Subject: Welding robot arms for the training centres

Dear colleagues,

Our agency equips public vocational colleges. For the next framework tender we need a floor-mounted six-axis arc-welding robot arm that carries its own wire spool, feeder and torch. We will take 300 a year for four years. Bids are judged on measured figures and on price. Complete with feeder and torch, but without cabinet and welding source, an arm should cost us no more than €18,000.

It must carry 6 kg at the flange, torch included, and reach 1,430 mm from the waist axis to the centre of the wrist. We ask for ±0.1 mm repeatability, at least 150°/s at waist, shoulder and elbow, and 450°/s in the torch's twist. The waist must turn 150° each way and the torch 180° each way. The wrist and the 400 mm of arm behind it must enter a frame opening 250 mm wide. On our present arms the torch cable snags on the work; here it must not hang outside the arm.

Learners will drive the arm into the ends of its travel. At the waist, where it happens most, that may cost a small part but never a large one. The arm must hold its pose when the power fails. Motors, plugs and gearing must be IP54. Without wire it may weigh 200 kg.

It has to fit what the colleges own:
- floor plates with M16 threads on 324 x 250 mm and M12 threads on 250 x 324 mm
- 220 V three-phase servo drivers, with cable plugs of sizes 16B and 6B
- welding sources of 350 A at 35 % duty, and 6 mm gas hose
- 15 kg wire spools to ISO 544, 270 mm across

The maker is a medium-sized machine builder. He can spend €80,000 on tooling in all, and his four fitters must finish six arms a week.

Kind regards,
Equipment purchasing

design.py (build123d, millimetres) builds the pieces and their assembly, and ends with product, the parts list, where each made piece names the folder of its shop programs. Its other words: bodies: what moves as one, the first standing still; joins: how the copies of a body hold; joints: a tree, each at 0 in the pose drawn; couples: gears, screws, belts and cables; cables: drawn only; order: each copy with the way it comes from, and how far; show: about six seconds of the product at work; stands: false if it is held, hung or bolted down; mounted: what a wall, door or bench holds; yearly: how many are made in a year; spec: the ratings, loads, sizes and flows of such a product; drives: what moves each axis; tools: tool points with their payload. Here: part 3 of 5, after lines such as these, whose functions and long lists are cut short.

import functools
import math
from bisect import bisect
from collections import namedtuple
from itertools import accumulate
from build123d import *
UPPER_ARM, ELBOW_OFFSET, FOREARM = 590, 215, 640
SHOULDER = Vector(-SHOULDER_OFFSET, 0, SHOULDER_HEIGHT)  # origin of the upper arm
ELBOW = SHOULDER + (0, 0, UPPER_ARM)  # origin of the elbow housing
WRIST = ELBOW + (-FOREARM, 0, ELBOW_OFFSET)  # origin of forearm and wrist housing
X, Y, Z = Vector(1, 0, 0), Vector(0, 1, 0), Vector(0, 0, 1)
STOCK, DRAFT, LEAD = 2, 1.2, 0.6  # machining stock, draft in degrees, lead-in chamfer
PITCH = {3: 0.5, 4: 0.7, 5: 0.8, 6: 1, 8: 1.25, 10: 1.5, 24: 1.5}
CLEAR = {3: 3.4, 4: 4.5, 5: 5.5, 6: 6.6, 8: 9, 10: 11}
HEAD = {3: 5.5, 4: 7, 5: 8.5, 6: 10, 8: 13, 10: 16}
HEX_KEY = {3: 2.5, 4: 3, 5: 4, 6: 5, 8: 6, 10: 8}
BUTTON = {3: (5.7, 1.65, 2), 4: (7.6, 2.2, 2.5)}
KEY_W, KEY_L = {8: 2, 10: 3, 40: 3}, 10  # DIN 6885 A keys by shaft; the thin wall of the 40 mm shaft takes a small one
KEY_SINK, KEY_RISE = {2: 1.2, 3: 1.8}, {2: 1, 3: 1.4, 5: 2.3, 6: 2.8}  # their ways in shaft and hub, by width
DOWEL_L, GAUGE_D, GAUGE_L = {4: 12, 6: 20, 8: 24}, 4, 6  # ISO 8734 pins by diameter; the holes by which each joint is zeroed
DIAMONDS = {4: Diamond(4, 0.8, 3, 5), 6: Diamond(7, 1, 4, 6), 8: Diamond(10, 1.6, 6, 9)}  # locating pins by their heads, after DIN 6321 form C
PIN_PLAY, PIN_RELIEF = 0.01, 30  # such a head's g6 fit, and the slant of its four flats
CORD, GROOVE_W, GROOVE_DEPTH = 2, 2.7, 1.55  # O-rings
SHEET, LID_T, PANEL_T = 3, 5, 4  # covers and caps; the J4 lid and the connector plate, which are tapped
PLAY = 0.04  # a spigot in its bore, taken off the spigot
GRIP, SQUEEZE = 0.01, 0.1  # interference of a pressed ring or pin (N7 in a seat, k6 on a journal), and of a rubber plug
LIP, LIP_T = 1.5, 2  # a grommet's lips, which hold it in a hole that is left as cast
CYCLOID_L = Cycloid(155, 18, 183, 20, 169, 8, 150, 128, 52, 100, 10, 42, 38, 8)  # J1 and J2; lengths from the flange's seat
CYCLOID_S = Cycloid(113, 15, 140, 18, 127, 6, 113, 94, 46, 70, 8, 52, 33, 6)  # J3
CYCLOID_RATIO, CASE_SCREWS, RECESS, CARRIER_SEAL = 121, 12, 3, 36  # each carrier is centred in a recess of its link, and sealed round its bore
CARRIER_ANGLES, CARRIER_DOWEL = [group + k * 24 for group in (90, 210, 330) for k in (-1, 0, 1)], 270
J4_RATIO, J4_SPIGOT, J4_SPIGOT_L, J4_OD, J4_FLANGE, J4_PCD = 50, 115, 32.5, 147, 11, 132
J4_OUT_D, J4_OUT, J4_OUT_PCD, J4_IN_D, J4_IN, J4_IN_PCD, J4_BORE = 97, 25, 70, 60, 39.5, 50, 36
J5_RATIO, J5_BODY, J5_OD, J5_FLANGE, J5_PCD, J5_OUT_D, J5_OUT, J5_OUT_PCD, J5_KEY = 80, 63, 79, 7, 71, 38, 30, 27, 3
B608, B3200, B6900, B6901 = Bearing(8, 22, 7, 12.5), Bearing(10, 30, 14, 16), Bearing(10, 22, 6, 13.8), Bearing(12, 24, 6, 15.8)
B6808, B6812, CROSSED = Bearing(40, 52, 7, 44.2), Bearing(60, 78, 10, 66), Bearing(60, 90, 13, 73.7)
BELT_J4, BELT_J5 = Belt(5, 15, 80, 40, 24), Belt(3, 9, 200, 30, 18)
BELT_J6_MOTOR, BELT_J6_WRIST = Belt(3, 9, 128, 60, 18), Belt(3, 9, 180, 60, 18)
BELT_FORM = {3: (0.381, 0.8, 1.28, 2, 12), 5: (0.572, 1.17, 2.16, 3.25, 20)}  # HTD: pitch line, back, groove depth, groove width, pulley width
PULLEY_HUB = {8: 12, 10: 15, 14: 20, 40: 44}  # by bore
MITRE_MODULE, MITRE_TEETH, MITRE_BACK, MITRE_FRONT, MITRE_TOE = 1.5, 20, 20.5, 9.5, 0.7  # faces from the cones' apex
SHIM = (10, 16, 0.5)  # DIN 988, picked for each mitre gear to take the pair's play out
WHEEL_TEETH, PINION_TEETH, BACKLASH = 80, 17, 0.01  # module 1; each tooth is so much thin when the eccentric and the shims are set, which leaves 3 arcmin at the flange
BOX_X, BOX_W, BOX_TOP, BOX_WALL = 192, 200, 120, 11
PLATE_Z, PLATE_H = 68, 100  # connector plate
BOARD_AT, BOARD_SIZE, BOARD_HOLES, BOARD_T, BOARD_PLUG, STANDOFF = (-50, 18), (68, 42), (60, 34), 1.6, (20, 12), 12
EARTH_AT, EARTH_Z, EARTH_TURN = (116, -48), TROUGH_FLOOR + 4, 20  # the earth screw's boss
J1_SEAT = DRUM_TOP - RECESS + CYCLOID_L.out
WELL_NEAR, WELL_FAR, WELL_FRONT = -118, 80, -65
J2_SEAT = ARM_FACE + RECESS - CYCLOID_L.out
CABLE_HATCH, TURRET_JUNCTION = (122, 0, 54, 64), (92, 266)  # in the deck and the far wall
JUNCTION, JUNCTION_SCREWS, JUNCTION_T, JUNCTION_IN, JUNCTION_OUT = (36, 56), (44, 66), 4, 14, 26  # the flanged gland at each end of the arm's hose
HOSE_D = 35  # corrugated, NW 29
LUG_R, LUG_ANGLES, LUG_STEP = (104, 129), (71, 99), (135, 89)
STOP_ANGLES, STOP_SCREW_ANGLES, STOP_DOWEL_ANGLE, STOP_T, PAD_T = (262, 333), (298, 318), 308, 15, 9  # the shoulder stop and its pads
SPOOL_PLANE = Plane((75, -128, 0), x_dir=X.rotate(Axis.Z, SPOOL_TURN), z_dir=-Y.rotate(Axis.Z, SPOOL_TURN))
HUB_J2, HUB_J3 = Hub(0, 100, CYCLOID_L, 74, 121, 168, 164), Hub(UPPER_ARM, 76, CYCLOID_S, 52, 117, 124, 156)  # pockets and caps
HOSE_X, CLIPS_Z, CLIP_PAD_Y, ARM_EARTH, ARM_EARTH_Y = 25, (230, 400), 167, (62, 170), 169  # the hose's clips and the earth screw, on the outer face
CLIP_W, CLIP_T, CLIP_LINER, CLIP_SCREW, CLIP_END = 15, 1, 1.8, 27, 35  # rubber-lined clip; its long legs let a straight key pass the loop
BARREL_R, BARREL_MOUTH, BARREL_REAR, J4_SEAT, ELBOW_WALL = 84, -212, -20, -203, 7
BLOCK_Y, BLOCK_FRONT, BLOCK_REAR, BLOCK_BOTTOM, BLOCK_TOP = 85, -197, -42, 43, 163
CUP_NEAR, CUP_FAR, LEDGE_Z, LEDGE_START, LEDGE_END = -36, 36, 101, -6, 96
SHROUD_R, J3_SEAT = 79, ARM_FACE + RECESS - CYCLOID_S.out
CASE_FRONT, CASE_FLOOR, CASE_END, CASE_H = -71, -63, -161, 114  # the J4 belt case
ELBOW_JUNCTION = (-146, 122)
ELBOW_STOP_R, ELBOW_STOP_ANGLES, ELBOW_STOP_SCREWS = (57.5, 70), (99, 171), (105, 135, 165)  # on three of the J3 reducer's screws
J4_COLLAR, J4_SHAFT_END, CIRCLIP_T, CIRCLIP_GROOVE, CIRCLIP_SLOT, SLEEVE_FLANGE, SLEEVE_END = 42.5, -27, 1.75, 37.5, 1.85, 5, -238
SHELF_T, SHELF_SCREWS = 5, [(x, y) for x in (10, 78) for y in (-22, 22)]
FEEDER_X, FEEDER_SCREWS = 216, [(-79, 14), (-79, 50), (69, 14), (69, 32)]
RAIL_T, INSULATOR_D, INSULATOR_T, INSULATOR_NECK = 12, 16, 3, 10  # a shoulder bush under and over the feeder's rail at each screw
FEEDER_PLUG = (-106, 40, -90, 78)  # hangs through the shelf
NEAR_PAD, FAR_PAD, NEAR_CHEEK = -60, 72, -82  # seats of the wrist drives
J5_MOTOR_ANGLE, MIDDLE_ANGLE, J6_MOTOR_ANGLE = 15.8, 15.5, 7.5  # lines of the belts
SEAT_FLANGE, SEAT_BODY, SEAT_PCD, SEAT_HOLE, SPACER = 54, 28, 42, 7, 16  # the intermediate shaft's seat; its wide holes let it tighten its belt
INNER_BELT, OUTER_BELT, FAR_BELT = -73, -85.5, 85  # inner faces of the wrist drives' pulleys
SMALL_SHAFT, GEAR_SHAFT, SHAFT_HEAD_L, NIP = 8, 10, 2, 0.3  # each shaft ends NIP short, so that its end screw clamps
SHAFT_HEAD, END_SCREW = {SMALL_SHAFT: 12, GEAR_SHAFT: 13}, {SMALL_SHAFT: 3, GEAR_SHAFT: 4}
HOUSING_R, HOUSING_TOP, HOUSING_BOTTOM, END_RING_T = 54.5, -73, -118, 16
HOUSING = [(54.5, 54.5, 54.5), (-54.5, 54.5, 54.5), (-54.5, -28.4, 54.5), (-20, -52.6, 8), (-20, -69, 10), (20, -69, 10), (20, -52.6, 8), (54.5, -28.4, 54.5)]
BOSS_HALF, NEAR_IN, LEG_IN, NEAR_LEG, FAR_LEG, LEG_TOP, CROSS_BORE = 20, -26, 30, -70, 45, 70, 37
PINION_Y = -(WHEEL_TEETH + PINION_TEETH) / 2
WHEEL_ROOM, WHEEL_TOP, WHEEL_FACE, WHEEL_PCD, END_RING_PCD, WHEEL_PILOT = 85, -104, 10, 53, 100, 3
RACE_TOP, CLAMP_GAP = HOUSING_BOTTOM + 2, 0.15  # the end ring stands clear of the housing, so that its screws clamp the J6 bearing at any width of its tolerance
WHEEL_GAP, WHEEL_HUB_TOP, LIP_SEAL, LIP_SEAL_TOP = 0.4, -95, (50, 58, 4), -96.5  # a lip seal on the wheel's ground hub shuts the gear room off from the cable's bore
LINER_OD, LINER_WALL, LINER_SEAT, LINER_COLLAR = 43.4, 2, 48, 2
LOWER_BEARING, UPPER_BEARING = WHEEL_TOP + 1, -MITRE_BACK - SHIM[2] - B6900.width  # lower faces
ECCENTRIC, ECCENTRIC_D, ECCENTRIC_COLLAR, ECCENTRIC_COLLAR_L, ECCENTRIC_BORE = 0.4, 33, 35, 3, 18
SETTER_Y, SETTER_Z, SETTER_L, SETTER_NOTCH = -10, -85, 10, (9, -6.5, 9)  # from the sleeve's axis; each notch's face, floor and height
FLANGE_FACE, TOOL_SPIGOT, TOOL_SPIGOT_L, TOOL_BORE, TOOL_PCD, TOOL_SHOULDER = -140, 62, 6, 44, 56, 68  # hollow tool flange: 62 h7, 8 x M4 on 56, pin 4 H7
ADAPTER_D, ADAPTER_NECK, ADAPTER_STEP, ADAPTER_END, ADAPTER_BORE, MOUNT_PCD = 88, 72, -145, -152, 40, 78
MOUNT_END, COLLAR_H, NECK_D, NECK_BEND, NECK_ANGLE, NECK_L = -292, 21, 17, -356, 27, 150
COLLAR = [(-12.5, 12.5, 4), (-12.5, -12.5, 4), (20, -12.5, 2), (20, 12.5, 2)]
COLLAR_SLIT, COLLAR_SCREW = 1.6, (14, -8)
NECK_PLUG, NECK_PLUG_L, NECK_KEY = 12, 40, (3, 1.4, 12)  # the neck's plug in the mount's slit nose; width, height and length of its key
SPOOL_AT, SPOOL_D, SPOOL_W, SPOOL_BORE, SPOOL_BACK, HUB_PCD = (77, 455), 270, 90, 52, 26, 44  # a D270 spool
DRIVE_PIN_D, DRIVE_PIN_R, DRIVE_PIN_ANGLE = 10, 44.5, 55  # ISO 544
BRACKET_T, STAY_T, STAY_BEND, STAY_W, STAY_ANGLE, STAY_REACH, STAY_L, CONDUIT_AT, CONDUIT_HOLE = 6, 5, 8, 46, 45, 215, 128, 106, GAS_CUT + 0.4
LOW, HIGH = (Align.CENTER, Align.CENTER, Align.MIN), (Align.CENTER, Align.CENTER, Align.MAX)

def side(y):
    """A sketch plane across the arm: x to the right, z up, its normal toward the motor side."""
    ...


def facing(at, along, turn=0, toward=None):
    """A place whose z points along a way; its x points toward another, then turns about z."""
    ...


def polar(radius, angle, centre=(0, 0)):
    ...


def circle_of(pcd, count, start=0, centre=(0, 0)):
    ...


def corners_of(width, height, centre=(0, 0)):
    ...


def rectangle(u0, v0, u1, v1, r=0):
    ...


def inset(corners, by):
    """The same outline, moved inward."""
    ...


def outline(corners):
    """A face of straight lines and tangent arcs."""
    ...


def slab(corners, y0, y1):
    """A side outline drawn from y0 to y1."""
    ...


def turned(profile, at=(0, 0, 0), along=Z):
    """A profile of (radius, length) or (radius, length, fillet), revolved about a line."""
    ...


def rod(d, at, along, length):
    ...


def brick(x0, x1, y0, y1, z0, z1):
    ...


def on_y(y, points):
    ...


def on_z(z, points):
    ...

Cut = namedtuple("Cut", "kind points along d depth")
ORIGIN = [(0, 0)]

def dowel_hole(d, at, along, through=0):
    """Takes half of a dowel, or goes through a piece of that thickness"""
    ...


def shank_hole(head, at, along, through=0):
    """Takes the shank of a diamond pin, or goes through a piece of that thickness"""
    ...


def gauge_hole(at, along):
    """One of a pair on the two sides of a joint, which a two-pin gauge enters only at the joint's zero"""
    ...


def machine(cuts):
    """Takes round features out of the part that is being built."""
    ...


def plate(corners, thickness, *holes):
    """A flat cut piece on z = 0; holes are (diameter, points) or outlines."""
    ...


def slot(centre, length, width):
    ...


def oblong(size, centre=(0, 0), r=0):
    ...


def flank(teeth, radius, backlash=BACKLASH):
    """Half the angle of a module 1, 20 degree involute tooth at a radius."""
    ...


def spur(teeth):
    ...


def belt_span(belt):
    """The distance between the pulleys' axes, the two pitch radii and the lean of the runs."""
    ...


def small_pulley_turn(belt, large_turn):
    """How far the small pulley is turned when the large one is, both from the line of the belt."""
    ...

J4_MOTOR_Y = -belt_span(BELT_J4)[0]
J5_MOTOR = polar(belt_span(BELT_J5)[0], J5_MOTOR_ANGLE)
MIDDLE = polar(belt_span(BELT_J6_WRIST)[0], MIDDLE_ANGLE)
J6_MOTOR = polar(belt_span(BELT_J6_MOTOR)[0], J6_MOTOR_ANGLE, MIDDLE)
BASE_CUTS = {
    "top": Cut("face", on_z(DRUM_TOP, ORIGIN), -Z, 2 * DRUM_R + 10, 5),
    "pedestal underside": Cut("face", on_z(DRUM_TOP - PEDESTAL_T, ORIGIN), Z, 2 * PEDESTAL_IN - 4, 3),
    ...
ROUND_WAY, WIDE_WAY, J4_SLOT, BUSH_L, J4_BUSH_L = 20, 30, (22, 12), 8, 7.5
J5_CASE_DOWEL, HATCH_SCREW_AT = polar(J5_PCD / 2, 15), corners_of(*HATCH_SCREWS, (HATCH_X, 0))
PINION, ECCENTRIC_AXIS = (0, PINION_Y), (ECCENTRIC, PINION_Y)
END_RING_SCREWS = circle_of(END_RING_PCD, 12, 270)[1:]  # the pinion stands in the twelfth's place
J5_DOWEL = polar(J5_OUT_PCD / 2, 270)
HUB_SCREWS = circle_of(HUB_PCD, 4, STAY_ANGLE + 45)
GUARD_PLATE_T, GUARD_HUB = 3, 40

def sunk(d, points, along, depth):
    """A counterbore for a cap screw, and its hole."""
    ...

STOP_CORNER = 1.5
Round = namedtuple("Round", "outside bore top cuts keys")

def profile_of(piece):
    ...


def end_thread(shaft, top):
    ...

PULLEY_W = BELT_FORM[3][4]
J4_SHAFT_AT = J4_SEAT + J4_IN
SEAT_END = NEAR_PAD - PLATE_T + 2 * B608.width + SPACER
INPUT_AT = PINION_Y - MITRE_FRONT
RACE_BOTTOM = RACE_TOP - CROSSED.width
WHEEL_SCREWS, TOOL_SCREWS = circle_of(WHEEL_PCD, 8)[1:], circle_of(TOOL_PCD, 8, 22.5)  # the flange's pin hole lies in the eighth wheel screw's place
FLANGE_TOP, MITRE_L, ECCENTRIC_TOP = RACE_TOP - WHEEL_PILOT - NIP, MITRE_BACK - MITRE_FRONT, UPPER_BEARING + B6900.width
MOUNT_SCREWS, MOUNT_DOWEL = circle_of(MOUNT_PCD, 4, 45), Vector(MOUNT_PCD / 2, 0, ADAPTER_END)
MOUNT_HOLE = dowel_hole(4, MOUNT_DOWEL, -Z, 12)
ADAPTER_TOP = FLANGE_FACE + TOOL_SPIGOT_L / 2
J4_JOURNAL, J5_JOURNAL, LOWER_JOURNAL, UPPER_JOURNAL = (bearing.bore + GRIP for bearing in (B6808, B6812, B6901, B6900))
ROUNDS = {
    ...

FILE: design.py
    "pinion shaft": Round([(PINION_TEETH + 2, WHEEL_TOP - WHEEL_FACE), (B6901.bore + 2, WHEEL_TOP), (LOWER_JOURNAL, LOWER_BEARING), (B6901.bore - 0.2, LOWER_BEARING + 8), (UPPER_JOURNAL, UPPER_BEARING), (GEAR_SHAFT, ECCENTRIC_TOP)],
                          [], -MITRE_FRONT - NIP, end_thread(GEAR_SHAFT, -MITRE_FRONT - NIP), [(GEAR_SHAFT, KEY_L / 2 + 0.2 - MITRE_BACK)]),
    "pinion eccentric": Round([(ECCENTRIC_COLLAR, LOWER_BEARING), (ECCENTRIC_D - PLAY / 2, LOWER_BEARING + ECCENTRIC_COLLAR_L)], [(ECCENTRIC_BORE, LOWER_BEARING)], ECCENTRIC_TOP,
                              {"lower seat": Cut("seat", [Vector(-ECCENTRIC, 0, LOWER_BEARING)], Z, B6901.od - GRIP, B6901.width),
                               "upper seat": Cut("seat", [Vector(-ECCENTRIC, 0, ECCENTRIC_TOP)], -Z, B6900.od - GRIP, B6900.width)}, []),
    "j6 wheel": Round([(CROSSED.bore - PLAY, RACE_TOP - WHEEL_PILOT), (TOOL_SHOULDER, RACE_TOP), (WHEEL_TEETH + 2, WHEEL_TOP - WHEEL_FACE), (LIP_SEAL[0], WHEEL_TOP)], [(TOOL_BORE, RACE_TOP - WHEEL_PILOT)], WHEEL_HUB_TOP,
                      {"screws": Cut("tap", on_z(RACE_TOP - WHEEL_PILOT, WHEEL_SCREWS), Z, 3, 9)}, []),
    "tool flange": Round([(TOOL_SPIGOT - 0.02, FLANGE_FACE), (TOOL_SHOULDER, FLANGE_FACE + TOOL_SPIGOT_L), (CROSSED.bore, RACE_BOTTOM)], [(TOOL_BORE, FLANGE_FACE)], FLANGE_TOP,
                         {**sunk(3, on_z(FLANGE_FACE, WHEEL_SCREWS), Z, FLANGE_TOP - FLANGE_FACE), "tool screws": Cut("tap", on_z(FLANGE_FACE, TOOL_SCREWS), Z, 4, 10),
                          "pin": Cut("ream", on_z(FLANGE_FACE, [(TOOL_PCD / 2, 0)]), Z, 4, 5)}, []),
    "torch adapter": Round([(ADAPTER_D, ADAPTER_END), (ADAPTER_NECK, ADAPTER_STEP)], [(ADAPTER_BORE, ADAPTER_END), (LINER_SEAT, FLANGE_FACE - LINER_COLLAR), (TOOL_SPIGOT, FLANGE_FACE)], ADAPTER_TOP,
                           {**sunk(4, on_z(ADAPTER_END, TOOL_SCREWS), Z, FLANGE_FACE - ADAPTER_END), "mount screws": Cut("tap through", on_z(ADAPTER_END, MOUNT_SCREWS), Z, 5, ADAPTER_STEP - ADAPTER_END),
                            "pin": shank_hole(4, (TOOL_PCD / 2, 0, ADAPTER_END), Z, FLANGE_FACE - ADAPTER_END + 1), "mount dowel": shank_hole(4, MOUNT_DOWEL, Z, ADAPTER_STEP - ADAPTER_END + 1)}, []),
}


def key_slab(width, x, z):
    """The seat of a round-ended key, with its floor on x."""
    return Solid.extrude(Plane((x, 0, z), x_dir=Z, z_dir=X) * outline(slot((0, 0), KEY_L - width, width)), X * width)


def key_floor(shaft):
    return shaft / 2 - KEY_SINK[KEY_W[shaft]]


def round_piece(name, teeth=0):
    piece = ROUNDS[name]
    with BuildPart() as turning:
        add(turned(profile_of(piece)))
        if teeth:
            with BuildSketch(Plane.XY.offset(WHEEL_TOP)):
                Circle(teeth / 2 + 2)
                add(spur(teeth), mode=Mode.SUBTRACT)
            extrude(amount=-WHEEL_FACE, mode=Mode.SUBTRACT)
        for d, z in piece.keys:
            add(key_slab(KEY_W[d], key_floor(d), z), mode=Mode.SUBTRACT)
        machine(piece.cuts)
    return turning.part


def make_waist_stop():
    """The turret's lug meets its sleeve 4 degrees past either limit of J1. It is soft, and set in with retaining compound: a runaway bends it, and it is renewed"""
    return round_piece("waist stop")


def make_j4_ring():
    return round_piece("j4 ring")


def make_j4_drive_shaft():
    return round_piece("j4 drive shaft")


def make_bearing_seat():
    return round_piece("bearing seat")


def make_bearing_spacer():
    return round_piece("bearing spacer")


def make_intermediate_shaft():
    return round_piece("intermediate shaft")


def make_j6_input_shaft():
    return round_piece("j6 input shaft")


def make_j6_cartridge():
    return round_piece("j6 cartridge")


def make_pinion_shaft():
    return round_piece("pinion shaft", PINION_TEETH)


def setter_notch(way):
    """The side outline of the notch on whose face a setting screw bears."""
    face, _, height = SETTER_NOTCH
    left, right = sorted((way * face, way * ECCENTRIC_D))
    return rectangle(left, SETTER_Z - height / 2, right, SETTER_Z + height / 2, 2.5)


def make_pinion_eccentric():
    with BuildPart() as sleeve:
        add(round_piece("pinion eccentric"))
        add([slab(setter_notch(way), -ECCENTRIC_D, SETTER_NOTCH[1]) for way in (-1, 1)], mode=Mode.SUBTRACT)
    return sleeve.part


def make_j6_wheel():
    return round_piece("j6 wheel", WHEEL_TEETH)


def make_tool_flange():
    return round_piece("tool flange")


def make_torch_adapter():
    return round_piece("torch adapter")


END_RING_TOP, END_RING_BOTTOM = HOUSING_BOTTOM - CLAMP_GAP, HOUSING_BOTTOM - END_RING_T
END_RING_CUTS = {
    "bearing seat": Cut("seat", on_z(END_RING_TOP, ORIGIN), -Z, CROSSED.od, END_RING_TOP - RACE_BOTTOM),
    "relief": Cut("room", on_z(END_RING_TOP, ORIGIN), -Z, CROSSED.inner + 4, END_RING_TOP - RACE_BOTTOM + 0.5),
    "bore": Cut("room", on_z(END_RING_TOP, ORIGIN), -Z, TOOL_SHOULDER + 1, END_RING_T + 1),
    "heads": Cut("room", on_z(END_RING_BOTTOM, END_RING_SCREWS), Z, 11, 4),
    "screws": Cut("drill", on_z(END_RING_TOP, END_RING_SCREWS), -Z, CLEAR[4], END_RING_T + 1),
    "J6 gauge": gauge_hole((*polar(END_RING_PCD / 2, 15), END_RING_BOTTOM), Z),  # its mate is the flange's pin hole
}


def make_end_ring():
    with BuildPart() as ring:
        extrude(Plane.XY.offset(END_RING_BOTTOM) * outline(HOUSING), amount=END_RING_TOP - END_RING_BOTTOM)
        machine(END_RING_CUTS)
    return ring.part


COLLAR_SIDE = COLLAR[0][1]
COLLAR_CUTS = {
    "head": Cut("counterbore", on_y(-COLLAR_SIDE, [COLLAR_SCREW]), Y, HEAD[4] + 0.5, 4.4),
    "hole": Cut("drill", on_y(-COLLAR_SIDE, [COLLAR_SCREW]), Y, CLEAR[4], COLLAR_SIDE),
    "thread": Cut("tap through", on_y(COLLAR_SIDE, [COLLAR_SCREW]), -Y, 4, COLLAR_SIDE),
}


def make_torch_collar():
    """A slit clamp that closes the mount's nose on the neck's plug."""
    with BuildPart() as collar:
        with BuildSketch():
            add(outline(COLLAR))
            Circle(NECK_D / 2, mode=Mode.SUBTRACT)
            Rectangle(30, COLLAR_SLIT, align=(Align.MIN, Align.CENTER), mode=Mode.SUBTRACT)
        extrude(amount=-COLLAR_H)
        machine(COLLAR_CUTS)
    return collar.part


# ================================================================ bought drives
def threads_of(cuts):
    return [{"male": False, "d": cut.d, "pitch": PITCH[cut.d], "from": list(p), "to": list(p + cut.along * cut.depth)} for cut in cuts.values() for p in cut.points]

def keyed_bore(d, key, z0, z1):
    r = d / 2
    return [turned([(0, z0), (r + NIP, z0), (r, z0 + NIP), (r, z1 - NIP), (r + NIP, z1), (0, z1)]), brick(0, d / 2 + KEY_RISE[key], -key / 2, key / 2, z0, z1)]


def shaft_key(d, key, end):
    return Solid.extrude(Plane((0, 0, end - 1.5 - 1.7 * key), x_dir=Z, z_dir=X) * outline(slot((0, 0), 2.4 * key, key)), X * (d / 2 + 0.4 * key))


def seal_groove(radius, z):
    return turned(rectangle(radius - GROOVE_W / 2, z - GROOVE_DEPTH, radius + GROOVE_W / 2, z + 1))


def plug_height(servo):
    return round(2 + servo.frame * 0.15)


def plug_places(servo):
    """The middles of the power plug and the encoder plug."""
    return [Vector((servo.frame + plug_height(servo)) / 2, 0, -round(f * servo.length)) for f in (0.7, 0.87)]


def shaft_thread(servo):
    return {"end screw": Cut("tap", [Z * servo.shaft_l], -Z, servo.end_screw, 3 * servo.end_screw)}


def rotor_steps(servo):
    """Journal, magnets, brake disc and encoder disc, as (diameter, z) from the rear."""
    journal, at = servo.shaft + 3, lambda f: -round(f * servo.length)
    return [(6, at(0.95)), (0.4 * servo.frame, at(0.92)), (6, at(0.9)), (journal, at(0.82)), (0.6 * servo.frame, at(0.74)), (journal, at(0.7)), (0.5 * servo.frame, at(0.58)), (journal, at(0.14))]


def spindle(steps, top, gap=0):
    """A solid of steps (diameter, z), or the room round it."""
    grown = [(d / 2 + gap, z - math.copysign(gap, d - before)) for (d, z), (before, _) in zip(steps, [(0, 0), *steps])]
    ends = [z for _, z in grown[1:]] + [top]
    return turned([(0, grown[0][1]), *[p for (r, z), end in zip(grown, ends) for p in ((r, z), (r, end))], (0, top)])


def make_servo_case(servo):
    """The face lies on z = 0, the plugs on +x."""
    half, land = servo.frame / 2, servo.pcd / 2 * math.sqrt(0.5) - HEAD[servo.screw] / 2 - 1
    with BuildPart() as case:
        with BuildSketch():
            Rectangle(servo.frame, servo.frame)
            Circle(0.635 * servo.frame, mode=Mode.INTERSECT)
            with Locations(*circle_of(servo.pcd, servo.holes, 45)):
                Circle(CLEAR[servo.screw] / 2, mode=Mode.SUBTRACT)
        extrude(amount=-servo.flange)
        with BuildSketch(Plane.XY.offset(-servo.flange)) as body:
            Rectangle(servo.frame, servo.frame)
            with Locations(*corners_of(2 * land + half, 2 * land + half)):
                RectangleRounded(half, half, HEAD[servo.screw] / 3, mode=Mode.SUBTRACT)
        extrude(amount=servo.flange - servo.length)
        chamfer(case.faces().sort_by(Axis.Z)[0].edges(), 1)
        with Locations(*[(0, 0, -round(f * servo.length)) for f in (0.6, 0.79)]):  # seams of the brake and the encoder cap
            add(brick(-half - 1, half + 1, -half - 1, half + 1, 0, 1) - brick(-half + 0.8, half - 0.8, -half + 0.8, half - 0.8, -1, 2), mode=Mode.SUBTRACT)
        add(turned([(0, 0), (servo.pilot / 2 - PLAY, 0), (servo.pilot / 2 - PLAY, servo.pilot_l - LEAD), (servo.pilot / 2 - LEAD, servo.pilot_l), (0, servo.pilot_l)]))
        with Locations(*plug_places(servo)):
            Box(plug_height(servo), 6 + servo.frame / 6, 6 + servo.frame / 7)
        add(spindle(rotor_steps(servo), servo.pilot_l + 1, 0.05), mode=Mode.SUBTRACT)
        with BuildSketch(Plane.XZ.offset(half - 0.8), Plane.XZ.offset(-half - 0.8)):  # ribs along the stator, and the rear cap's screws
            with Locations(*[(way * (land - 3), -0.28 * servo.length) for way in (-1, 1)]):
                with GridLocations(1.6, 0, 3, 1):
                    Rectangle(0.8, 0.35 * servo.length)
            with Locations(*[(way * (land - 3), -0.75 * servo.length) for way in (-1, 1)]):
                Circle(2)
        extrude(amount=1.6, mode=Mode.SUBTRACT)
    return case.part


def make_servo_rotor(servo):
    with BuildPart() as rotor:
        add(spindle([*rotor_steps(servo), (servo.shaft, servo.pilot_l + 1)], servo.shaft_l))
        add(shaft_key(servo.shaft, servo.key, servo.shaft_l))
        machine(shaft_thread(servo))
    return rotor.part


def gear_steps(unit, servo):
    """The input gear's hub and its toothed stem."""
    return [(servo.shaft + 14, servo.pilot_l + 3 - unit.motor), (servo.shaft + 2, servo.shaft_l + 6 - unit.motor)]


def carrier_steps(unit):
    return [(unit.carrier - 14, 2 - unit.spigot_l), (unit.body - 14, 2), (unit.carrier - PLAY, unit.out - RECESS - 12)]


def carrier_threads(unit):
    return {"link screws": Cut("tap", on_z(unit.out, [polar(unit.out_pcd / 2, -a) for a in CARRIER_ANGLES]), -Z, unit.out_screw, 20)}


def carrier_dowel(unit):
    return dowel_hole(unit.dowel, (*polar(unit.out_pcd / 2, -CARRIER_DOWEL), unit.out), -Z)


def case_dowel(unit):
    return dowel_hole(unit.dowel, X * unit.pcd / 2, Z, unit.flange)


def spigot_seal_z(unit):
    return -unit.spigot_l / 2


def make_cycloid_case(unit):
    """The flange's seat lies on z = 0, the output toward +z."""
    with BuildPart() as case:
        add(turned(profile_of(Round([(unit.spigot - PLAY, -unit.spigot_l), (unit.od, 0), (unit.body, unit.flange)], [], unit.out - RECESS - 2, {}, []))))
        add([spindle(carrier_steps(unit), unit.out, 0.05), rod(unit.carrier - 14, Z * -unit.spigot_l, Z, 4)], mode=Mode.SUBTRACT)
        add(turned(rectangle(unit.spigot / 2 - GROOVE_DEPTH, spigot_seal_z(unit) - GROOVE_W / 2, unit.od, spigot_seal_z(unit) + GROOVE_W / 2)), mode=Mode.SUBTRACT)
        machine({"screws": Cut("drill", on_z(unit.flange, circle_of(unit.pcd, CASE_SCREWS, 15)), -Z, CLEAR[unit.screw], unit.flange), "dowel": case_dowel(unit)})
    return case.part


def make_cycloid_carrier(unit, servo):
    with BuildPart() as carrier:
        add(spindle(carrier_steps(unit), unit.out))
        chamfer(carrier.faces().sort_by(Axis.Z)[-1].edges(), LEAD)
        add([spindle(gear_steps(unit, servo), unit.out + 1, 0.5), seal_groove((CARRIER_SEAL + CORD) / 2, unit.out)], mode=Mode.SUBTRACT)
        machine({**carrier_threads(unit), "dowel": carrier_dowel(unit)})
    return carrier.part


def make_input_gear(unit, servo):
    with BuildPart() as gear:
        add(spindle(gear_steps(unit, servo), unit.gear_end))
        add([*keyed_bore(servo.shaft, servo.key, gear_steps(unit, servo)[0][1], servo.shaft_l - unit.motor), rod(CLEAR[servo.end_screw], Z * -unit.motor, Z, 100)], mode=Mode.SUBTRACT)
    return gear.part


# Strain-wave units: steps of the case, the output and the wave generator, with the flange's seat on z = 0.
Wave = namedtuple("Wave", "case case_top holes output out_top out_threads generator generator_top generator_threads bore case_dowel out_dowel")
WAVE_J4 = Wave([(J4_SPIGOT - PLAY, -J4_SPIGOT_L), (J4_OD, 0), (J4_SPIGOT, J4_FLANGE)], J4_OUT - 4, Cut("drill", on_z(J4_FLANGE, circle_of(J4_PCD, 12, 15)), -Z, CLEAR[5], J4_FLANGE),
               [(82, -24), (104, 2), (J4_OUT_D - PLAY, 14)], J4_OUT, {"link screws": Cut("tap", on_z(J4_OUT, circle_of(J4_OUT_PCD, 8, 22.5)), -Z, 6, 13)},
               [(J4_IN_D - PLAY, -J4_IN), (76, -22), (45, -8)], J4_OUT - 2, {"shaft screws": Cut("tap", on_z(-J4_IN, circle_of(J4_IN_PCD, 6, 30)), Z, 4, 8)}, J4_BORE,
               dowel_hole(6, X * J4_PCD / 2, Z, J4_FLANGE), dowel_hole(6, (J4_OUT_PCD / 2, 0, J4_OUT), -Z))
J5_SHAFT_END = FAR_PAD - FAR_BELT - PULLEY_W + NIP
WAVE_J5 = Wave([(J5_OD, -J5_FLANGE), (J5_BODY - PLAY, 0)], J5_OUT - 4, Cut("drill", on_z(-J5_FLANGE, circle_of(J5_PCD, 6, 45)), Z, CLEAR[4], J5_FLANGE),
               [(44, 1), (52, 15), (J5_OUT_D - PLAY, 23)], J5_OUT, {"link screws": Cut("tap", on_z(J5_OUT, circle_of(J5_OUT_PCD, 6)), -Z, 5, 9.5)},
               [(SMALL_SHAFT, J5_SHAFT_END), (SHAFT_HEAD[SMALL_SHAFT], -J5_FLANGE - 1), (40, 3), (10, 10)], 15, {"end screw": Cut("tap", [Z * J5_SHAFT_END], Z, 3, 9)}, 0,
               dowel_hole(4, J5_CASE_DOWEL, -Z, J5_FLANGE), dowel_hole(4, (*J5_DOWEL, J5_OUT), -Z))


def make_wave_case(wave):
    with BuildPart() as case:
        add(turned(profile_of(Round(wave.case, [], wave.case_top, {}, []))))
        add([spindle(wave.output, wave.out_top, 0.05), spindle(wave.generator, wave.generator_top, 0.05)], mode=Mode.SUBTRACT)
        machine({"screws": wave.holes, "dowel": wave.case_dowel})
    return case.part


def make_wave_output(wave):
    with BuildPart() as output:
        add(spindle(wave.output, wave.out_top))
        chamfer(output.faces().sort_by(Axis.Z)[-1].edges(), LEAD)
        add(spindle(wave.generator, wave.generator_top + 0.05, 0.05), mode=Mode.SUBTRACT)
        if wave.bore:
            Cylinder(wave.bore / 2, 100, mode=Mode.SUBTRACT)
        machine({**wave.out_threads, "dowel": wave.out_dowel})
    return output.part


def make_wave_generator(wave):
    with BuildPart() as generator:
        add(spindle(wave.generator, wave.generator_top))
        if wave.bore:
            Cylinder(wave.bore / 2, 100, mode=Mode.SUBTRACT)
        else:
            add(shaft_key(SMALL_SHAFT, J5_KEY, -J5_SHAFT_END).mirror(Plane.XY))
        machine(wave.generator_threads)
    return generator.part


def make_inner_ring(bearing):
    with BuildPart() as ring:
        add(turned([(bearing.bore / 2, 0, NIP), (bearing.inner / 2, 0), (bearing.inner / 2, bearing.width), (bearing.bore / 2, bearing.width, NIP)]))
    return ring.part


def make_outer_ring(bearing):
    """With its rolling elements and seals."""
    with BuildPart() as ring:
        add(turned([(bearing.inner / 2 + 0.05, 0), (bearing.od / 2, 0, NIP), (bearing.od / 2, bearing.width, NIP), (bearing.inner / 2 + 0.05, bearing.width)]))
    return ring.part


def make_pulley(belt, teeth, bore, key, hub, nose=0, holes=()):
    """Its hub stands below z = 0, and a motor pulley's nose past the shaft's end, so that the end screw clamps it.
    Only the small pulley of a pair has flanges: the endless belt is hung on it, and slid onto the large one from the side."""
    below, _, depth, groove, width = BELT_FORM[belt.pitch]
    r, cheek = teeth * belt.pitch / (2 * math.pi) - below, (width - belt.width) / 2 - 0.5
    with BuildPart() as pulley:
        with BuildSketch():
            Circle(r)
            with PolarLocations(r, teeth):
                SlotOverall(2 * depth, groove * 1.15, mode=Mode.SUBTRACT)
        extrude(amount=width)
        if teeth == belt.small:
            with Locations((0, 0, 0), (0, 0, width - cheek)):
                Cylinder(r + 0.6 * belt.pitch, cheek, align=LOW)
        add(rod(PULLEY_HUB[bore], Z * -hub, Z, hub + width + nose))
        add([*keyed_bore(bore, key, -hub, width + nose), *[rod(6, at, Z, width) for at in on_z(0, holes)]], mode=Mode.SUBTRACT)
    return pulley.part


def make_belt(belt, large_turn=0):
    """Round the large pulley on z and the small one toward +x."""
    span, r1, r2, lean = belt_span(belt)
    below, back, depth, groove, width = BELT_FORM[belt.pitch]
    run, top = span * math.cos(lean), math.pi / 2 - lean

    def along(s, out):
        s %= belt.teeth * belt.pitch
        for centre, r, start, wrap, onward in ((0, r1, top, 0, run), (span, r2, top, 2 * top, run), (0, r1, -top, 2 * (math.pi - top), 1)):
            angle, s = start - min(s / r, wrap), s - min(s, wrap * r)
            if s <= onward:
                return centre + (r + out) * math.cos(angle) + s * math.sin(angle), (r + out) * math.sin(angle) - s * math.cos(angle)
            s -= onward

    tooth = [(-0.5 * groove, -below), (-0.25 * groove, -below - 0.85 * depth), (0.25 * groove, -below - 0.85 * depth), (0.5 * groove, -below)]
    first = (top - math.radians(large_turn)) * r1
    with BuildPart() as loop:
        with BuildSketch(Plane.XY.offset((width - belt.width) / 2)):
            with BuildLine():
                ends = [polar(r + back, math.degrees(top), (x, 0)) for x, r in ((0, r1), (span, r2))]
                Line(*ends)
                ThreePointArc(ends[1], (span + r2 + back, 0), (ends[1][0], -ends[1][1]))
                Line(*[(u, -v) for u, v in ends])
                ThreePointArc(ends[0], (-r1 - back, 0), (ends[0][0], -ends[0][1]))
            make_face()
            Polygon(*[along(first + k * belt.pitch + u, out) for k in range(belt.teeth) for u, out in tooth][::-1], align=None, mode=Mode.SUBTRACT)
        extrude(amount=belt.width)
    return loop.part


def make_mitre_gear():
    """The apex of its cone is the origin; the teeth are laid out in modules."""
    r, s, hub, boss = MITRE_TEETH / 2, math.sqrt(0.5), 12, SHIM[1] / 2
    virtual, heights = MITRE_TEETH / s, (-1.6, -0.8, -0.4, 0, 0.35, 0.7, 1)
    half = [((virtual / 2 + h) * math.cos(a) - virtual / 2, (virtual / 2 + h) * math.sin(a)) for h in heights for a in [flank(virtual, virtual / 2 + h)]]
    heel = [Vector(r + h * s, way * t, r - h * s) * MITRE_MODULE for way, line in ((-1, half), (1, half[::-1])) for h, t in line]
    root = (MITRE_MODULE * (r - 1.25 * s), MITRE_MODULE * (r + 1.25 * s))
    with BuildPart() as gear:
        add(turned([(0, MITRE_FRONT), (root[0] * MITRE_FRONT / root[1], MITRE_FRONT), root, (hub, sum(root) - hub), (hub, MITRE_BACK - 0.5), (boss, MITRE_BACK - 0.5), (boss, MITRE_BACK), (0, MITRE_BACK)]))
        with PolarLocations(0, MITRE_TEETH):
            add(Solid.make_loft([Wire.make_polygon([p * f for p in heel]) for f in (0.995, MITRE_TOE)], ruled=True))
        add(keyed_bore(GEAR_SHAFT, KEY_W[GEAR_SHAFT], MITRE_FRONT, MITRE_BACK), mode=Mode.SUBTRACT)
    return gear.part


def make_lip_seal():
    bore, outside, width = LIP_SEAL
    lip, rim = (bore - 2 * SQUEEZE) / 2, (outside + SQUEEZE) / 2
    with BuildPart() as seal:
        add(turned([(lip, 0.8), (lip + 0.8, 0), (lip + 1.6, width - 1), (rim - 1, width - 1), (rim - 1, 0), (rim, 0), (rim, width), (lip + 0.8, width)]))
    return seal.part


# ================================================================ bought welding gear and connectors
FEEDER_WIRE = ELBOW_OFFSET - LEDGE_Z - SHELF_T
FEEDER_R, FEEDER_IN, FEEDER_OUT, FEEDER_STEM_D, FEEDER_SOCKET, CONDUIT_D, TORCH_CABLE_D = 57, 62, -64, 13, -191, 11, 16


def make_wire_feeder():
    """A four-roll gear case in front of a printed-rotor motor, on a rail; a sleeved copper stem carries wire, gas and current to the torch cable's socket."""
    with BuildPart() as feeder:
        extrude(side(42) * outline([(-FEEDER_R, 162, FEEDER_R), (-FEEDER_R, 50, 20), (-34, 10, 6), (44, 10, 24), (FEEDER_R, 80, 60), (FEEDER_R, 162, FEEDER_R - 1)]), amount=39)
        fillet(feeder.faces().sort_by(Axis.Y)[0].edges(), 3)
        add(turned([(0, 40), (50, 40), (50, 46), (76, 46, 3), (76, 72, 5), (40, 85, 10), (0, 85)], (7, 0, 97), Y))
        extrude(Plane.XY.offset(14) * outline(rectangle(*FEEDER_PLUG, 2)), amount=-38)
        add(brick(-110, 79, -10, 60, INSULATOR_T, INSULATOR_T + RAIL_T))
        add([rod(8, p, Y, 5) for p in on_y(42, circle_of(136, 8, 22.5, (7, 97)))])  # the motor's screws
        add(slab([(58, 10, 0), (76, 10, 0), (76, 29, 8), (58, 29, 8)], -10, -4) - rod(7, (67, -12, 21), Y, 10))  # hanging lug
        add([rod(14, (-12, 0, FEEDER_WIRE), X, FEEDER_IN + 12), rod(18, (FEEDER_OUT, 0, FEEDER_WIRE), X, 20)])  # wire inlet and outlet
        add([rod(FEEDER_STEM_D, (FEEDER_OUT, 0, FEEDER_WIRE), -X, FEEDER_OUT - FEEDER_SOCKET), rod(TORCH_CABLE_D + 4, (FEEDER_SOCKET, 0, FEEDER_WIRE), X, 20)])  # the socket
        add([rod(9, (52, 0, 34), Z, 58), rod(16, (-40, -6, 34), Y, 14)])  # pressure screw and gas valve
        machine({"screws": Cut("drill", on_z(INSULATOR_T, FEEDER_SCREWS), Z, INSULATOR_NECK, RAIL_T)})
    return feeder.part


def make_insulator():
    with BuildPart() as bush:
        add(turned([(CLEAR[6] / 2, 0), (INSULATOR_D / 2, 0), (INSULATOR_D / 2, INSULATOR_T), (INSULATOR_NECK / 2 - PLAY, INSULATOR_T), (INSULATOR_NECK / 2 - PLAY, INSULATOR_T + RAIL_T / 2 - 0.1), (CLEAR[6] / 2, INSULATOR_T + RAIL_T / 2 - 0.1)]))
    return bush.part


HUB_AT, HUB_FLANGE, HUB_NUT_D, HUB_NUT_L, HUB_THREAD = BRACKET_T + STAY_T + GUARD_PLATE_T, 9, 70, 6, 36
HUB_END, HUB_THREAD_L = SPOOL_BACK + 88, 32  # the cap clamps ISO 544 spools from 90 to 103 wide
HUB_THREADS = {"screws": Cut("tap through", on_z(HUB_AT, HUB_SCREWS), Z, 6, HUB_FLANGE)}
SPINDLE, SPINDLE_END = [(20, HUB_AT + HUB_FLANGE), (26, SPOOL_BACK + 40)], SPOOL_BACK + 48
DRIVE_PIN = polar(DRIVE_PIN_R, DRIVE_PIN_ANGLE)


def make_hub_spindle():
    with BuildPart() as shaft:
        add(spindle([(60, HUB_AT), *SPINDLE], SPINDLE_END))
        machine(HUB_THREADS)
    return shaft.part


def make_hub_barrel():
    with BuildPart() as barrel:
        add(spindle([(HUB_NUT_D, HUB_AT + HUB_FLANGE), (SPOOL_BORE - 0.4, SPOOL_BACK)], HUB_END))
        with BuildSketch(Plane.XY.offset(HUB_AT + HUB_FLANGE)):
            SlotCenterPoint(polar(DRIVE_PIN_R - 8, DRIVE_PIN_ANGLE), DRIVE_PIN, 2 * DRIVE_PIN_D)
        extrude(amount=SPOOL_BACK - HUB_AT - HUB_FLANGE)
        add(rod(DRIVE_PIN_D, (*DRIVE_PIN, SPOOL_BACK), Z, 20))
        add([spindle(SPINDLE, SPINDLE_END + 0.05, 0.05), rod(HUB_THREAD, Z * HUB_END, -Z, HUB_THREAD_L + 2)], mode=Mode.SUBTRACT)
    return barrel.part


def make_hub_nut():
    with BuildPart() as nut:
        add(turned([(0, 2), (HUB_THREAD / 2 - 5, 2), (HUB_THREAD / 2 - 5, -HUB_THREAD_L), (HUB_THREAD / 2, -HUB_THREAD_L), (HUB_THREAD / 2, 0), (HUB_NUT_D / 2, 0), (HUB_NUT_D / 2, HUB_NUT_L, 3), (0, HUB_NUT_L)]))
        with PolarLocations(HUB_NUT_D / 2 + 2, 12):
            Cylinder(4, HUB_NUT_L, align=LOW, mode=Mode.SUBTRACT)
    return nut.part


def make_wire_spool():
    rim, drum, wire, cheek, tube = SPOOL_D / 2, 72, SPOOL_D / 2 - 12, 5, SPOOL_BORE / 2 + 5
    with BuildPart() as spool:
        add(turned([(drum, 0), (rim, 0), (rim, cheek), (wire, cheek), (wire, SPOOL_W - cheek), (rim, SPOOL_W - cheek), (rim, SPOOL_W), (drum, SPOOL_W)]))
        add(turned(rectangle(SPOOL_BORE / 2, 0, tube, SPOOL_W)))
        with PolarLocations((drum + tube) / 2, 8, 10):  # spokes
            Box(drum - tube + 3, 3, SPOOL_W - 2, align=LOW)
        add(rod(DRIVE_PIN_D + 7, DRIVE_PIN, Z, SPOOL_W - 1))
        add(rod(DRIVE_PIN_D + 1, DRIVE_PIN, Z, SPOOL_W), mode=Mode.SUBTRACT)
        with BuildSketch(Plane.XY.offset(-2), Plane.XY.offset(SPOOL_W - 2)):  # the cheeks' radial seams
            with PolarLocations((drum + 10 + rim) / 2, 20, 6):
                Rectangle(rim - drum - 14, 2.5)
            add(Face(Wire.make_circle(drum + 10), [Wire.make_circle(drum + 7.5)]))
        extrude(amount=4, mode=Mode.SUBTRACT)
    return spool.part


MOUNT_FLANGE, NECK_TOP = ADAPTER_END - 7, MOUNT_END - COLLAR_H


def make_torch_mount():
    """The collision sensor with the torch's seat, below the adapter; its brass nose is slit, and has a way for the neck's key."""
    r, (key_w, key_h, key_l) = ADAPTER_D / 2, NECK_KEY
    with BuildPart() as mount:
        add(turned([(0, NECK_TOP), (NECK_D / 2, NECK_TOP), (NECK_D / 2, MOUNT_END), (11, MOUNT_END), (11, -280), (18, -277), (18, -274), (11, -271), (11, -266), (21, -264), (21, -252), (36, -250, 3),
                    (r, -198, 12), (34, -176, 8), (34, MOUNT_FLANGE - 5), (r, MOUNT_FLANGE), (r, ADAPTER_END), (ADAPTER_BORE / 2 - PLAY, ADAPTER_END), (ADAPTER_BORE / 2 - PLAY, ADAPTER_END + 3), (0, ADAPTER_END + 3)]))
        with PolarLocations(0, 4):  # flats of the tapered cover
            add(slab([(32, -252, 0), (50, -252, 0), (50, -202, 0), (41, -202, 0)], -30, 30), mode=Mode.SUBTRACT)
        add([rod(HEAD[5] + 2, p, -Z, 100) for p in on_z(MOUNT_FLANGE, MOUNT_SCREWS)], mode=Mode.SUBTRACT)
        with BuildSketch(side(-34)):  # panel in the near flat
            with Locations((0, -226)):
                RectangleRounded(24, 28, 4)
        extrude(amount=8, mode=Mode.SUBTRACT)
        add([rod(TORCH_CABLE_D + 5, Z * (ADAPTER_END + 3), -Z, 60), rod(NECK_PLUG, Z * NECK_TOP, Z, NECK_PLUG_L + 1), brick(0, NECK_D, -COLLAR_SLIT / 2, COLLAR_SLIT / 2, NECK_TOP, MOUNT_END),
             brick(-NECK_PLUG / 2 - key_h - 0.2, 0, -key_w / 2, key_w / 2, NECK_TOP, NECK_TOP + key_l + 1)], mode=Mode.SUBTRACT)
        machine({"screws": Cut("drill", on_z(MOUNT_FLANGE, MOUNT_SCREWS), Z, CLEAR[5], 8), "dowel": MOUNT_HOLE,
                 "seat screw": Cut("drill", [Vector(0, -21, -258)], Y, 5, 3)})
    return mount.part


NECK_WAY = -Z.rotate(Axis.Y, -NECK_ANGLE)
TIP = Z * NECK_BEND + NECK_WAY * NECK_L


def make_torch_neck():
    key_w, key_h, key_l = NECK_KEY
    with BuildPart() as neck:
        with BuildLine() as path:
            FilletPolyline(Z * NECK_TOP, Z * NECK_BEND, TIP, radius=50)
        with BuildSketch(Plane.XY.offset(NECK_TOP)):
            Circle(NECK_D / 2)
        sweep(path=path.line)
        add([rod(NECK_PLUG, Z * NECK_TOP, Z, NECK_PLUG_L), brick(-NECK_PLUG / 2 - key_h, 0, -key_w / 2 + 0.01, key_w / 2 - 0.01, NECK_TOP, NECK_TOP + key_l)])
        add(turned(rectangle(3, -1, NECK_D / 2 - 1.5, 30), TIP, -NECK_WAY), mode=Mode.SUBTRACT)  # the nozzle round the contact tip
        add(rod(1.4, TIP, -NECK_WAY, 30), mode=Mode.SUBTRACT)
    return neck.part


SOCKET_T, SOCKET_IN, SOCKET_OUT, BULKHEAD_IN, BULKHEAD_OUT = 4, 4, 28, 16, 8


def make_heavy_socket(size):
    length, width = size.cut
    with BuildPart() as socket:
        add(plate(oblong(size.flange, r=4), SOCKET_T, (CLEAR[4], corners_of(*size.screws))))
        with BuildSketch(Plane.XY.offset(-SOCKET_IN)):
            RectangleRounded(length - 1, width - 1, 3)
        extrude(amount=SOCKET_IN + SOCKET_OUT)
        with BuildSketch(Plane.XY.offset(SOCKET_OUT)):
            RectangleRounded(length - 6, width - 6, 2)
            with GridLocations((length - 16) / size.grid[0], (width - 8) / size.grid[1], *size.grid):
                Circle(size.contact / 2, mode=Mode.SUBTRACT)
            with Locations((length / 2 - 4, 0)):  # its key
                Rectangle(3, 3, mode=Mode.SUBTRACT)
        extrude(amount=-12, mode=Mode.SUBTRACT)
    return socket.part


def make_bulkhead(d, bore=0):
    """A threaded socket; its collar lies on z = 0."""
    with BuildPart() as socket:
        add(turned([(bore / 2, -BULKHEAD_IN), (d / 2, -BULKHEAD_IN), (d / 2, 0), (d / 2 + 4, 0), (d / 2 + 4, BULKHEAD_OUT, 1.5), (d / 4, BULKHEAD_OUT), (d / 4, -8), (bore / 2, -8)]))
    return socket.part


def make_lock_nut(d):
    with BuildPart() as nut:
        with BuildSketch():
            RegularPolygon(d / 2 + 3, 6, major_radius=False)
            Circle(d / 2, mode=Mode.SUBTRACT)
        extrude(amount=5)
    return nut.part


def make_junction():
    """It parts in halves round the harness, whose plugs pass the wall's window; its nose grips the hose, and its inner block each lead"""
    width, length = JUNCTION
    with BuildPart() as junction:
        add(plate(oblong((width + 18, length + 20), r=5), JUNCTION_T, (CLEAR[4], corners_of(*JUNCTION_SCREWS))))
        with BuildSketch():
            RectangleRounded(width, length, 6)
        extrude(amount=-JUNCTION_IN)
        add(turned([(0, 0), (HOSE_D / 2 + 4, 0), (HOSE_D / 2 + 4, JUNCTION_OUT, 2), (0, JUNCTION_OUT)]))
    return junction.part


# ================================================================ standard parts
def socket_key(across_flats, top, depth):
    return Solid.extrude(Face(Wire.make_polygon(on_z(top, circle_of(across_flats / math.cos(math.pi / 6), 6)))), -Z * depth)


@functools.cache
def make_screw(standard, d, length):
    r, tip = d / 2, [(0, -length), (d / 2 - 0.12 * d, -length), (d / 2, 0.12 * d - length)]
    if standard == "ISO4762":
        head, top, key = [(r, 0), (HEAD[d] / 2, 0), (HEAD[d] / 2, 0.9 * d), (HEAD[d] / 2 - 0.1 * d, d)], d, HEX_KEY[d]
    elif standard == "ISO7380":
        across_head, top, key = BUTTON[d]
        head = [(r, 0), (across_head / 2, 0), (across_head / 2, 0.2 * top), (0.7 * d, 0.8 * top, 1.5), (0.45 * d, top)]
    elif standard == "ISO4026":
        head, top, key = [(r, -0.12 * d), (r - 0.12 * d, 0)], 0, d / 2
    else:
        head, top, key = [(r, -0.62 * d), (1.12 * d, 0)], 0, 4
    with BuildPart() as screw:
        add(turned([*tip, *head, (0, top)]))
        add(socket_key(key, top, 0.55 * d if standard == "ISO4762" else 0.36 * d), mode=Mode.SUBTRACT)
    return screw.part


def make_tube(bore, outside, length):
    with BuildPart() as tube:
        add(turned(rectangle(bore / 2, 0, outside / 2, length)))
    return tube.part


def make_screw_plug(d, length, collar, thickness, key):
    with BuildPart() as plug:
        add(turned([(0, -length), (d / 2 - LEAD, -length), (d / 2, LEAD - length), (d / 2, 0), (collar / 2, 0), (collar / 2, thickness, LEAD), (0, thickness)]))
        add(socket_key(key, thickness, thickness + 2), mode=Mode.SUBTRACT)
    return plug.part


def make_taper_plug():
    with BuildPart() as plug:
        Cone(3.75, 4, 8, align=HIGH)
        chamfer(plug.edges().filter_by(GeomType.CIRCLE), LEAD)
        add(socket_key(4, 0, 4), mode=Mode.SUBTRACT)
    return plug.part


TERMINAL_T, TERMINAL_END = 0.8, (21.5, 0, 2)


def make_ring_terminal():
    with BuildPart() as terminal:
        add([rod(12, (0, 0, 0), Z, TERMINAL_T), brick(0, 12, -1.7, 1.7, 0, TERMINAL_T), rod(4.9, TERMINAL_END, -X, 10.5)])
        add([rod(6.4, (0, 0, 0), Z, TERMINAL_T), rod(4, TERMINAL_END, -X, 6)], mode=Mode.SUBTRACT)
    return terminal.part


def make_o_ring(bore, cord=CORD):
    with BuildPart() as ring:
        Torus((bore + cord) / 2, cord / 2)
    return ring.part


def make_stop_pad(radii):
    """It stands on the end of a stop block, which lies on y = 0 along x."""
    with BuildPart() as pad:
        Box(radii[1] - radii[0] - 2 * STOP_CORNER, PAD_T, STOP_T - 1, align=(Align.CENTER, Align.MIN, Align.CENTER))
    return pad.part


CLIP_AXIS, CLIP_LEGS = HOSE_D / 2 + CLIP_LINER + CLIP_T, 2 * CLIP_T


def make_hose_clip():
    """Its legs lie on z = 0, and the hose runs along y; the rubber lining is drawn as one with the band"""
    with BuildPart() as clip:
        with BuildSketch(Plane.XZ):
            with Locations((0, CLIP_AXIS)):
                Circle(CLIP_AXIS)
            Rectangle(CLIP_END, CLIP_LEGS, align=(Align.MIN, Align.MIN))
            with Locations((0, CLIP_AXIS)):
                Circle(HOSE_D / 2, mode=Mode.SUBTRACT)
        extrude(amount=CLIP_W / 2, both=True)
        machine({"screw": Cut("drill", [X * CLIP_SCREW], Z, 6.4, CLIP_LEGS)})
    return clip.part


def make_key(width):
    with BuildPart() as key:
        with BuildSketch():
            SlotOverall(KEY_L, width)
        extrude(amount=width)
        chamfer(key.faces().sort_by(Axis.Z)[0].edges() + key.faces().sort_by(Axis.Z)[-1].edges(), 0.2)
    return key.part


def make_circlip():
    r = CIRCLIP_GROOVE / 2
    with BuildPart() as circlip:
        with BuildSketch():
            with Locations((0, 0.9)):
                Circle(r + 3.5)
            with Locations((0, -r - 2)):
                RectangleRounded(15.6, 7.4, 1)
                Rectangle(5.6, 12, mode=Mode.SUBTRACT)
            Circle(r, mode=Mode.SUBTRACT)
            with Locations((-5.3, -r - 2.8), (5.3, -r - 2.8)):
                Circle(1.25, mode=Mode.SUBTRACT)
        extrude(amount=CIRCLIP_T)
    return circlip.part


def make_pin(d, length):
    with BuildPart() as pin:
        Cylinder((d + GRIP) / 2, length, align=LOW)
        chamfer(pin.edges().filter_by(GeomType.CIRCLE), d / 10)
    return pin.part


def make_diamond_pin(d):
    """The head stands on z = 0; it is relieved toward x, and bears on two lands toward y."""
    size = DIAMONDS[d]
    shank, head, edge = (size.shank + GRIP) / 2, (d - PIN_PLAY) / 2, d / 10
    flat = head * math.sin(math.radians(PIN_RELIEF) + math.asin(size.land / d))
    with BuildPart() as pin:
        add(turned([(0, -size.shank_l), (shank - edge, -size.shank_l), (shank, edge - size.shank_l), (shank, 0), (head, 0), (head, size.head_l - 2 * edge), (head - edge, size.head_l), (0, size.head_l)]))
        with BuildSketch():
            for slant in (-PIN_RELIEF, PIN_RELIEF):
                with PolarLocations(flat + d / 2, 2, slant):
                    Rectangle(d, d)
        extrude(amount=size.head_l, mode=Mode.SUBTRACT)
    return pin.part


def make_end_cap():
    r = (CROSS_BORE + SQUEEZE) / 2
    with BuildPart() as cap:
        add(turned([(0, 0), (r, 0), (r, 7), (r - 2, 7), (r - 2, 2), (0, 2)]))
    return cap.part


def make_cable_bush(corners, wall, holes, lips=None):
    """A rubber grommet with a lip on each side of the wall and a hole for each lead; the slits that the leads go in by are left out"""
    with BuildPart() as bush:
        add(plate(corners, wall, *holes))
        with Locations((0, 0, -LIP_T), (0, 0, wall)):
            add(plate(lips or inset(corners, -LIP), LIP_T, *holes))
    return bush.part


# ================================================================ where the pieces stand
ON_FLOOR, ON_ARM, ON_ELBOW, ON_WRIST = Pos(), Pos(SHOULDER), Pos(ELBOW), Pos(WRIST)
FLIP = Rot(180, 0, 0)
J1_AT, J2_AT, J3_AT = facing(Z * J1_SEAT, -Z), facing(SHOULDER + Y * J2_SEAT, Y), facing(ELBOW + Y * J3_SEAT, Y)
J1_GEAR, J2_GEAR, J3_GEAR = J1_AT * Rot(0, 0, 90), J2_AT * Rot(0, 0, 90), J3_AT * Rot(0, 0, -90)  # turned as the motors' plugs are
J1_SERVO, J2_SERVO, J3_SERVO = (at * Pos(0, 0, -unit.motor) for at, unit in ((J1_GEAR, CYCLOID_L), (J2_GEAR, CYCLOID_L), (J3_GEAR, CYCLOID_S)))


def roll(x, along=X, turn=0, y=0):
    """A place on the J4 axis, or beside it."""
    return ON_ELBOW * facing((x, y, ELBOW_OFFSET), along, turn)


def near(y, centre=(0, 0), turn=0):
    """A place on the forearm that faces the near side."""
    return ON_WRIST * facing((centre[0], y, centre[1]), -Y, turn)


def far(y, centre=(0, 0), turn=0):
    return ON_WRIST * facing((centre[0], y, centre[1]), Y, -turn)


def bush_at(way):
    return ON_ELBOW * facing((BLOCK_REAR - BUSH_L, *way), X)


# Gears stand tooth in gap, and each pulley's grooves take its belt's teeth.
PINION_TURN = (90 - 180 / PINION_TEETH) % (360 / PINION_TEETH) - 360 / PINION_TEETH
INPUT_TURN = PINION_TURN + 180 / MITRE_TEETH
MIDDLE_TURN = MIDDLE_ANGLE + small_pulley_turn(BELT_J6_WRIST, INPUT_TURN - MIDDLE_ANGLE)
J6_ROTOR_TURN = J6_MOTOR_ANGLE + small_pulley_turn(BELT_J6_MOTOR, MIDDLE_TURN - J6_MOTOR_ANGLE)
J5_ROTOR_TURN = J5_MOTOR_ANGLE - small_pulley_turn(BELT_J5, 0)
J4_ROTOR_TURN = 180 + small_pulley_turn(BELT_J4, 0)
KEY_HOLES = circle_of(SEAT_PCD, 3, 90 - MIDDLE_TURN)  # through the large intermediate pulley a key reaches the screws that set the wrist belt

J4_AT, J4_SHAFT, J4_SERVO, J4_ROTOR = roll(J4_SEAT, -X), roll(J4_SHAFT_AT, X, 180), roll(CASE_FLOOR, X, -90, J4_MOTOR_Y), roll(CASE_FLOOR, X, J4_ROTOR_TURN, J4_MOTOR_Y)
J5_AT, J5_INPUT, J5_SERVO, J5_ROTOR = near(FAR_PAD), near(FAR_PAD, turn=J5_MOTOR_ANGLE), far(FAR_PAD, J5_MOTOR), far(FAR_PAD, J5_MOTOR, J5_ROTOR_TURN)
J6_SERVO, J6_ROTOR = near(NEAR_PAD, J6_MOTOR, 180), near(NEAR_PAD, J6_MOTOR, J6_ROTOR_TURN)
MIDDLE_SHAFT, INPUT_SHAFT = near(SEAT_END, MIDDLE, MIDDLE_TURN), near(INPUT_AT, turn=INPUT_TURN)
PINION_SHAFT = ON_WRIST * Pos(0, PINION_Y, 0) * Rot(0, 0, PINION_TURN)
PLATE_AT = facing((BOX_X, 0, PLATE_Z), X)
BOARD = PLATE_AT * Pos(*BOARD_AT, PANEL_T - STANDOFF) * FLIP
TERMINAL = Pos(*EARTH_AT, EARTH_Z) * Rot(0, 0, EARTH_TURN)
ARM_TERMINAL = ON_ARM * facing((ARM_EARTH[0], ARM_EARTH_Y, ARM_EARTH[1]), Y, 90)
CLIPS = [ON_ARM * facing((HOSE_X, CLIP_PAD_Y, z), Y) for z in CLIPS_Z]

CARRIER_FACES = [at * Pos(0, 0, unit.out) for at, unit in ((J1_AT, CYCLOID_L), (J2_AT, CYCLOID_L), (J3_AT, CYCLOID_S))]
JUNCTIONS = [facing((TURRET_JUNCTION[0], WELL_FAR, TURRET_JUNCTION[1]), Y), ON_ELBOW * facing((ELBOW_JUNCTION[0], BLOCK_Y, ELBOW_JUNCTION[1]), Y, 90)]
CAPS = [ON_ARM * facing((0, hub.cap_y, hub.z), Y) for hub in (HUB_J2, HUB_J3)]
SHELF_AT = ON_ELBOW * Pos(0, 0, LEDGE_Z)
FEEDER_AT = SHELF_AT * Pos(FEEDER_X, 0, SHELF_T)
HUB = SPOOL_PLANE.location * Pos(*SPOOL_AT)
STAY_AT = HUB * Pos(0, 0, BRACKET_T) * Rot(0, 0, STAY_ANGLE)
CONDUIT_EYE = STAY_AT * facing((STAY_REACH, 0, CONDUIT_AT), X)
COLLAR_AT = ON_WRIST * Pos(0, 0, MOUNT_END)
SHOULDER_STOP_AT = ON_ARM * side(WELL_FAR + STOP_T).location
ELBOW_STOP_AT = ON_ELBOW * side(J3_SEAT + CYCLOID_S.flange + STOP_T).location
SHOULDER_PADS, ELBOW_PADS = ([at * Rot(0, 0, angle) * Pos(sum(radii) / 2, 0, STOP_T / 2) * Rot(turn, 0, 0) for angle, turn in zip(angles, (180, 0))]
                             for at, radii, angles in ((SHOULDER_STOP_AT, LUG_R, STOP_ANGLES), (ELBOW_STOP_AT, ELBOW_STOP_R, ELBOW_STOP_ANGLES)))
RAIL_TOP = 2 * INSULATOR_T + RAIL_T
SMALL_BEARINGS = [MIDDLE_SHAFT, MIDDLE_SHAFT * Pos(0, 0, B608.width + SPACER)]
ECCENTRIC_AT = ON_WRIST * Pos(*ECCENTRIC_AXIS)
SHIMS = [near(PINION_Y - MITRE_BACK), PINION_SHAFT * Pos(0, 0, ECCENTRIC_TOP)]


def key_places(*shafts):
    return [at * Pos(key_floor(d), 0, z) * Rot(0, 90, 0) for at, name in shafts for d, z in ROUNDS[name].keys]


KEYS = {"Key": key_places((J4_SHAFT, "j4 drive shaft"), (INPUT_SHAFT, "j6 input shaft"), (PINION_SHAFT, "pinion shaft")), "Small key": key_places((MIDDLE_SHAFT, "intermediate shaft"))}


def heads(place, cut, grip=0):
    """The places of the screws that go into a cut, through a piece of that thickness."""
    return [place * facing(p - cut.along * grip, -cut.along) for p in cut.points]


def on_top(place, z, points=ORIGIN):
    return [place * Pos(u, v, z) for u, v in points]


def under(place, z, points):
    return [at * FLIP for at in on_top(place, z, points)]


def motor_heads(place, servo):
    return under(place, -servo.flange, circle_of(servo.pcd, servo.holes, 45))


def case_heads(place, unit, but=()):
    return on_top(place, unit.flange, [polar(unit.pcd / 2, -a) for a in range(15, 360, 360 // CASE_SCREWS) if a not in but])


def dowel(body, seat, place, cut):
    """A dowel that stands half in a piece, at the mouth of a hole."""
    return Fastening(body, f"Dowel {cut.d}x{DOWEL_L[cut.d]}", heads(place, cut, -DOWEL_L[cut.d] / 2), seat=seat)


def diamond_pin(body, seat, unit, cut):
    """Is pressed into a piece, and its head enters a unit's hole. A spigot centres the unit, so the head is relieved toward the axis."""
    mouth, = cut.points
    return Fastening(body, f"Diamond pin {cut.d}", [unit * facing(mouth, cut.along, toward=Vector(mouth.X, mouth.Y))], seat=seat)


# Each fastening: the body that it belongs to, the standard part, its places, the washer under each head, and the piece that a dowel is pressed into.
# Cap screws are of class 12.9; screws go in with medium thread locker and all dowels with retaining compound, which are not listed as pieces
# Those of the cowl, the hood and the spool hub pass through polycarbonate, and go in dry with a nylon patch (DIN 267-28): the covers' just seated, the hub's at 6 N m
Fastening = namedtuple("Fastening", "body part places washer seat", defaults=[None, None])
END_OF_BELT = OUTER_BELT - PULLEY_W
FASTENINGS = {
    "J1 carrier": Fastening("base", "Screw M10x35", heads(ON_FLOOR, BASE_CUTS["carrier screws"])),
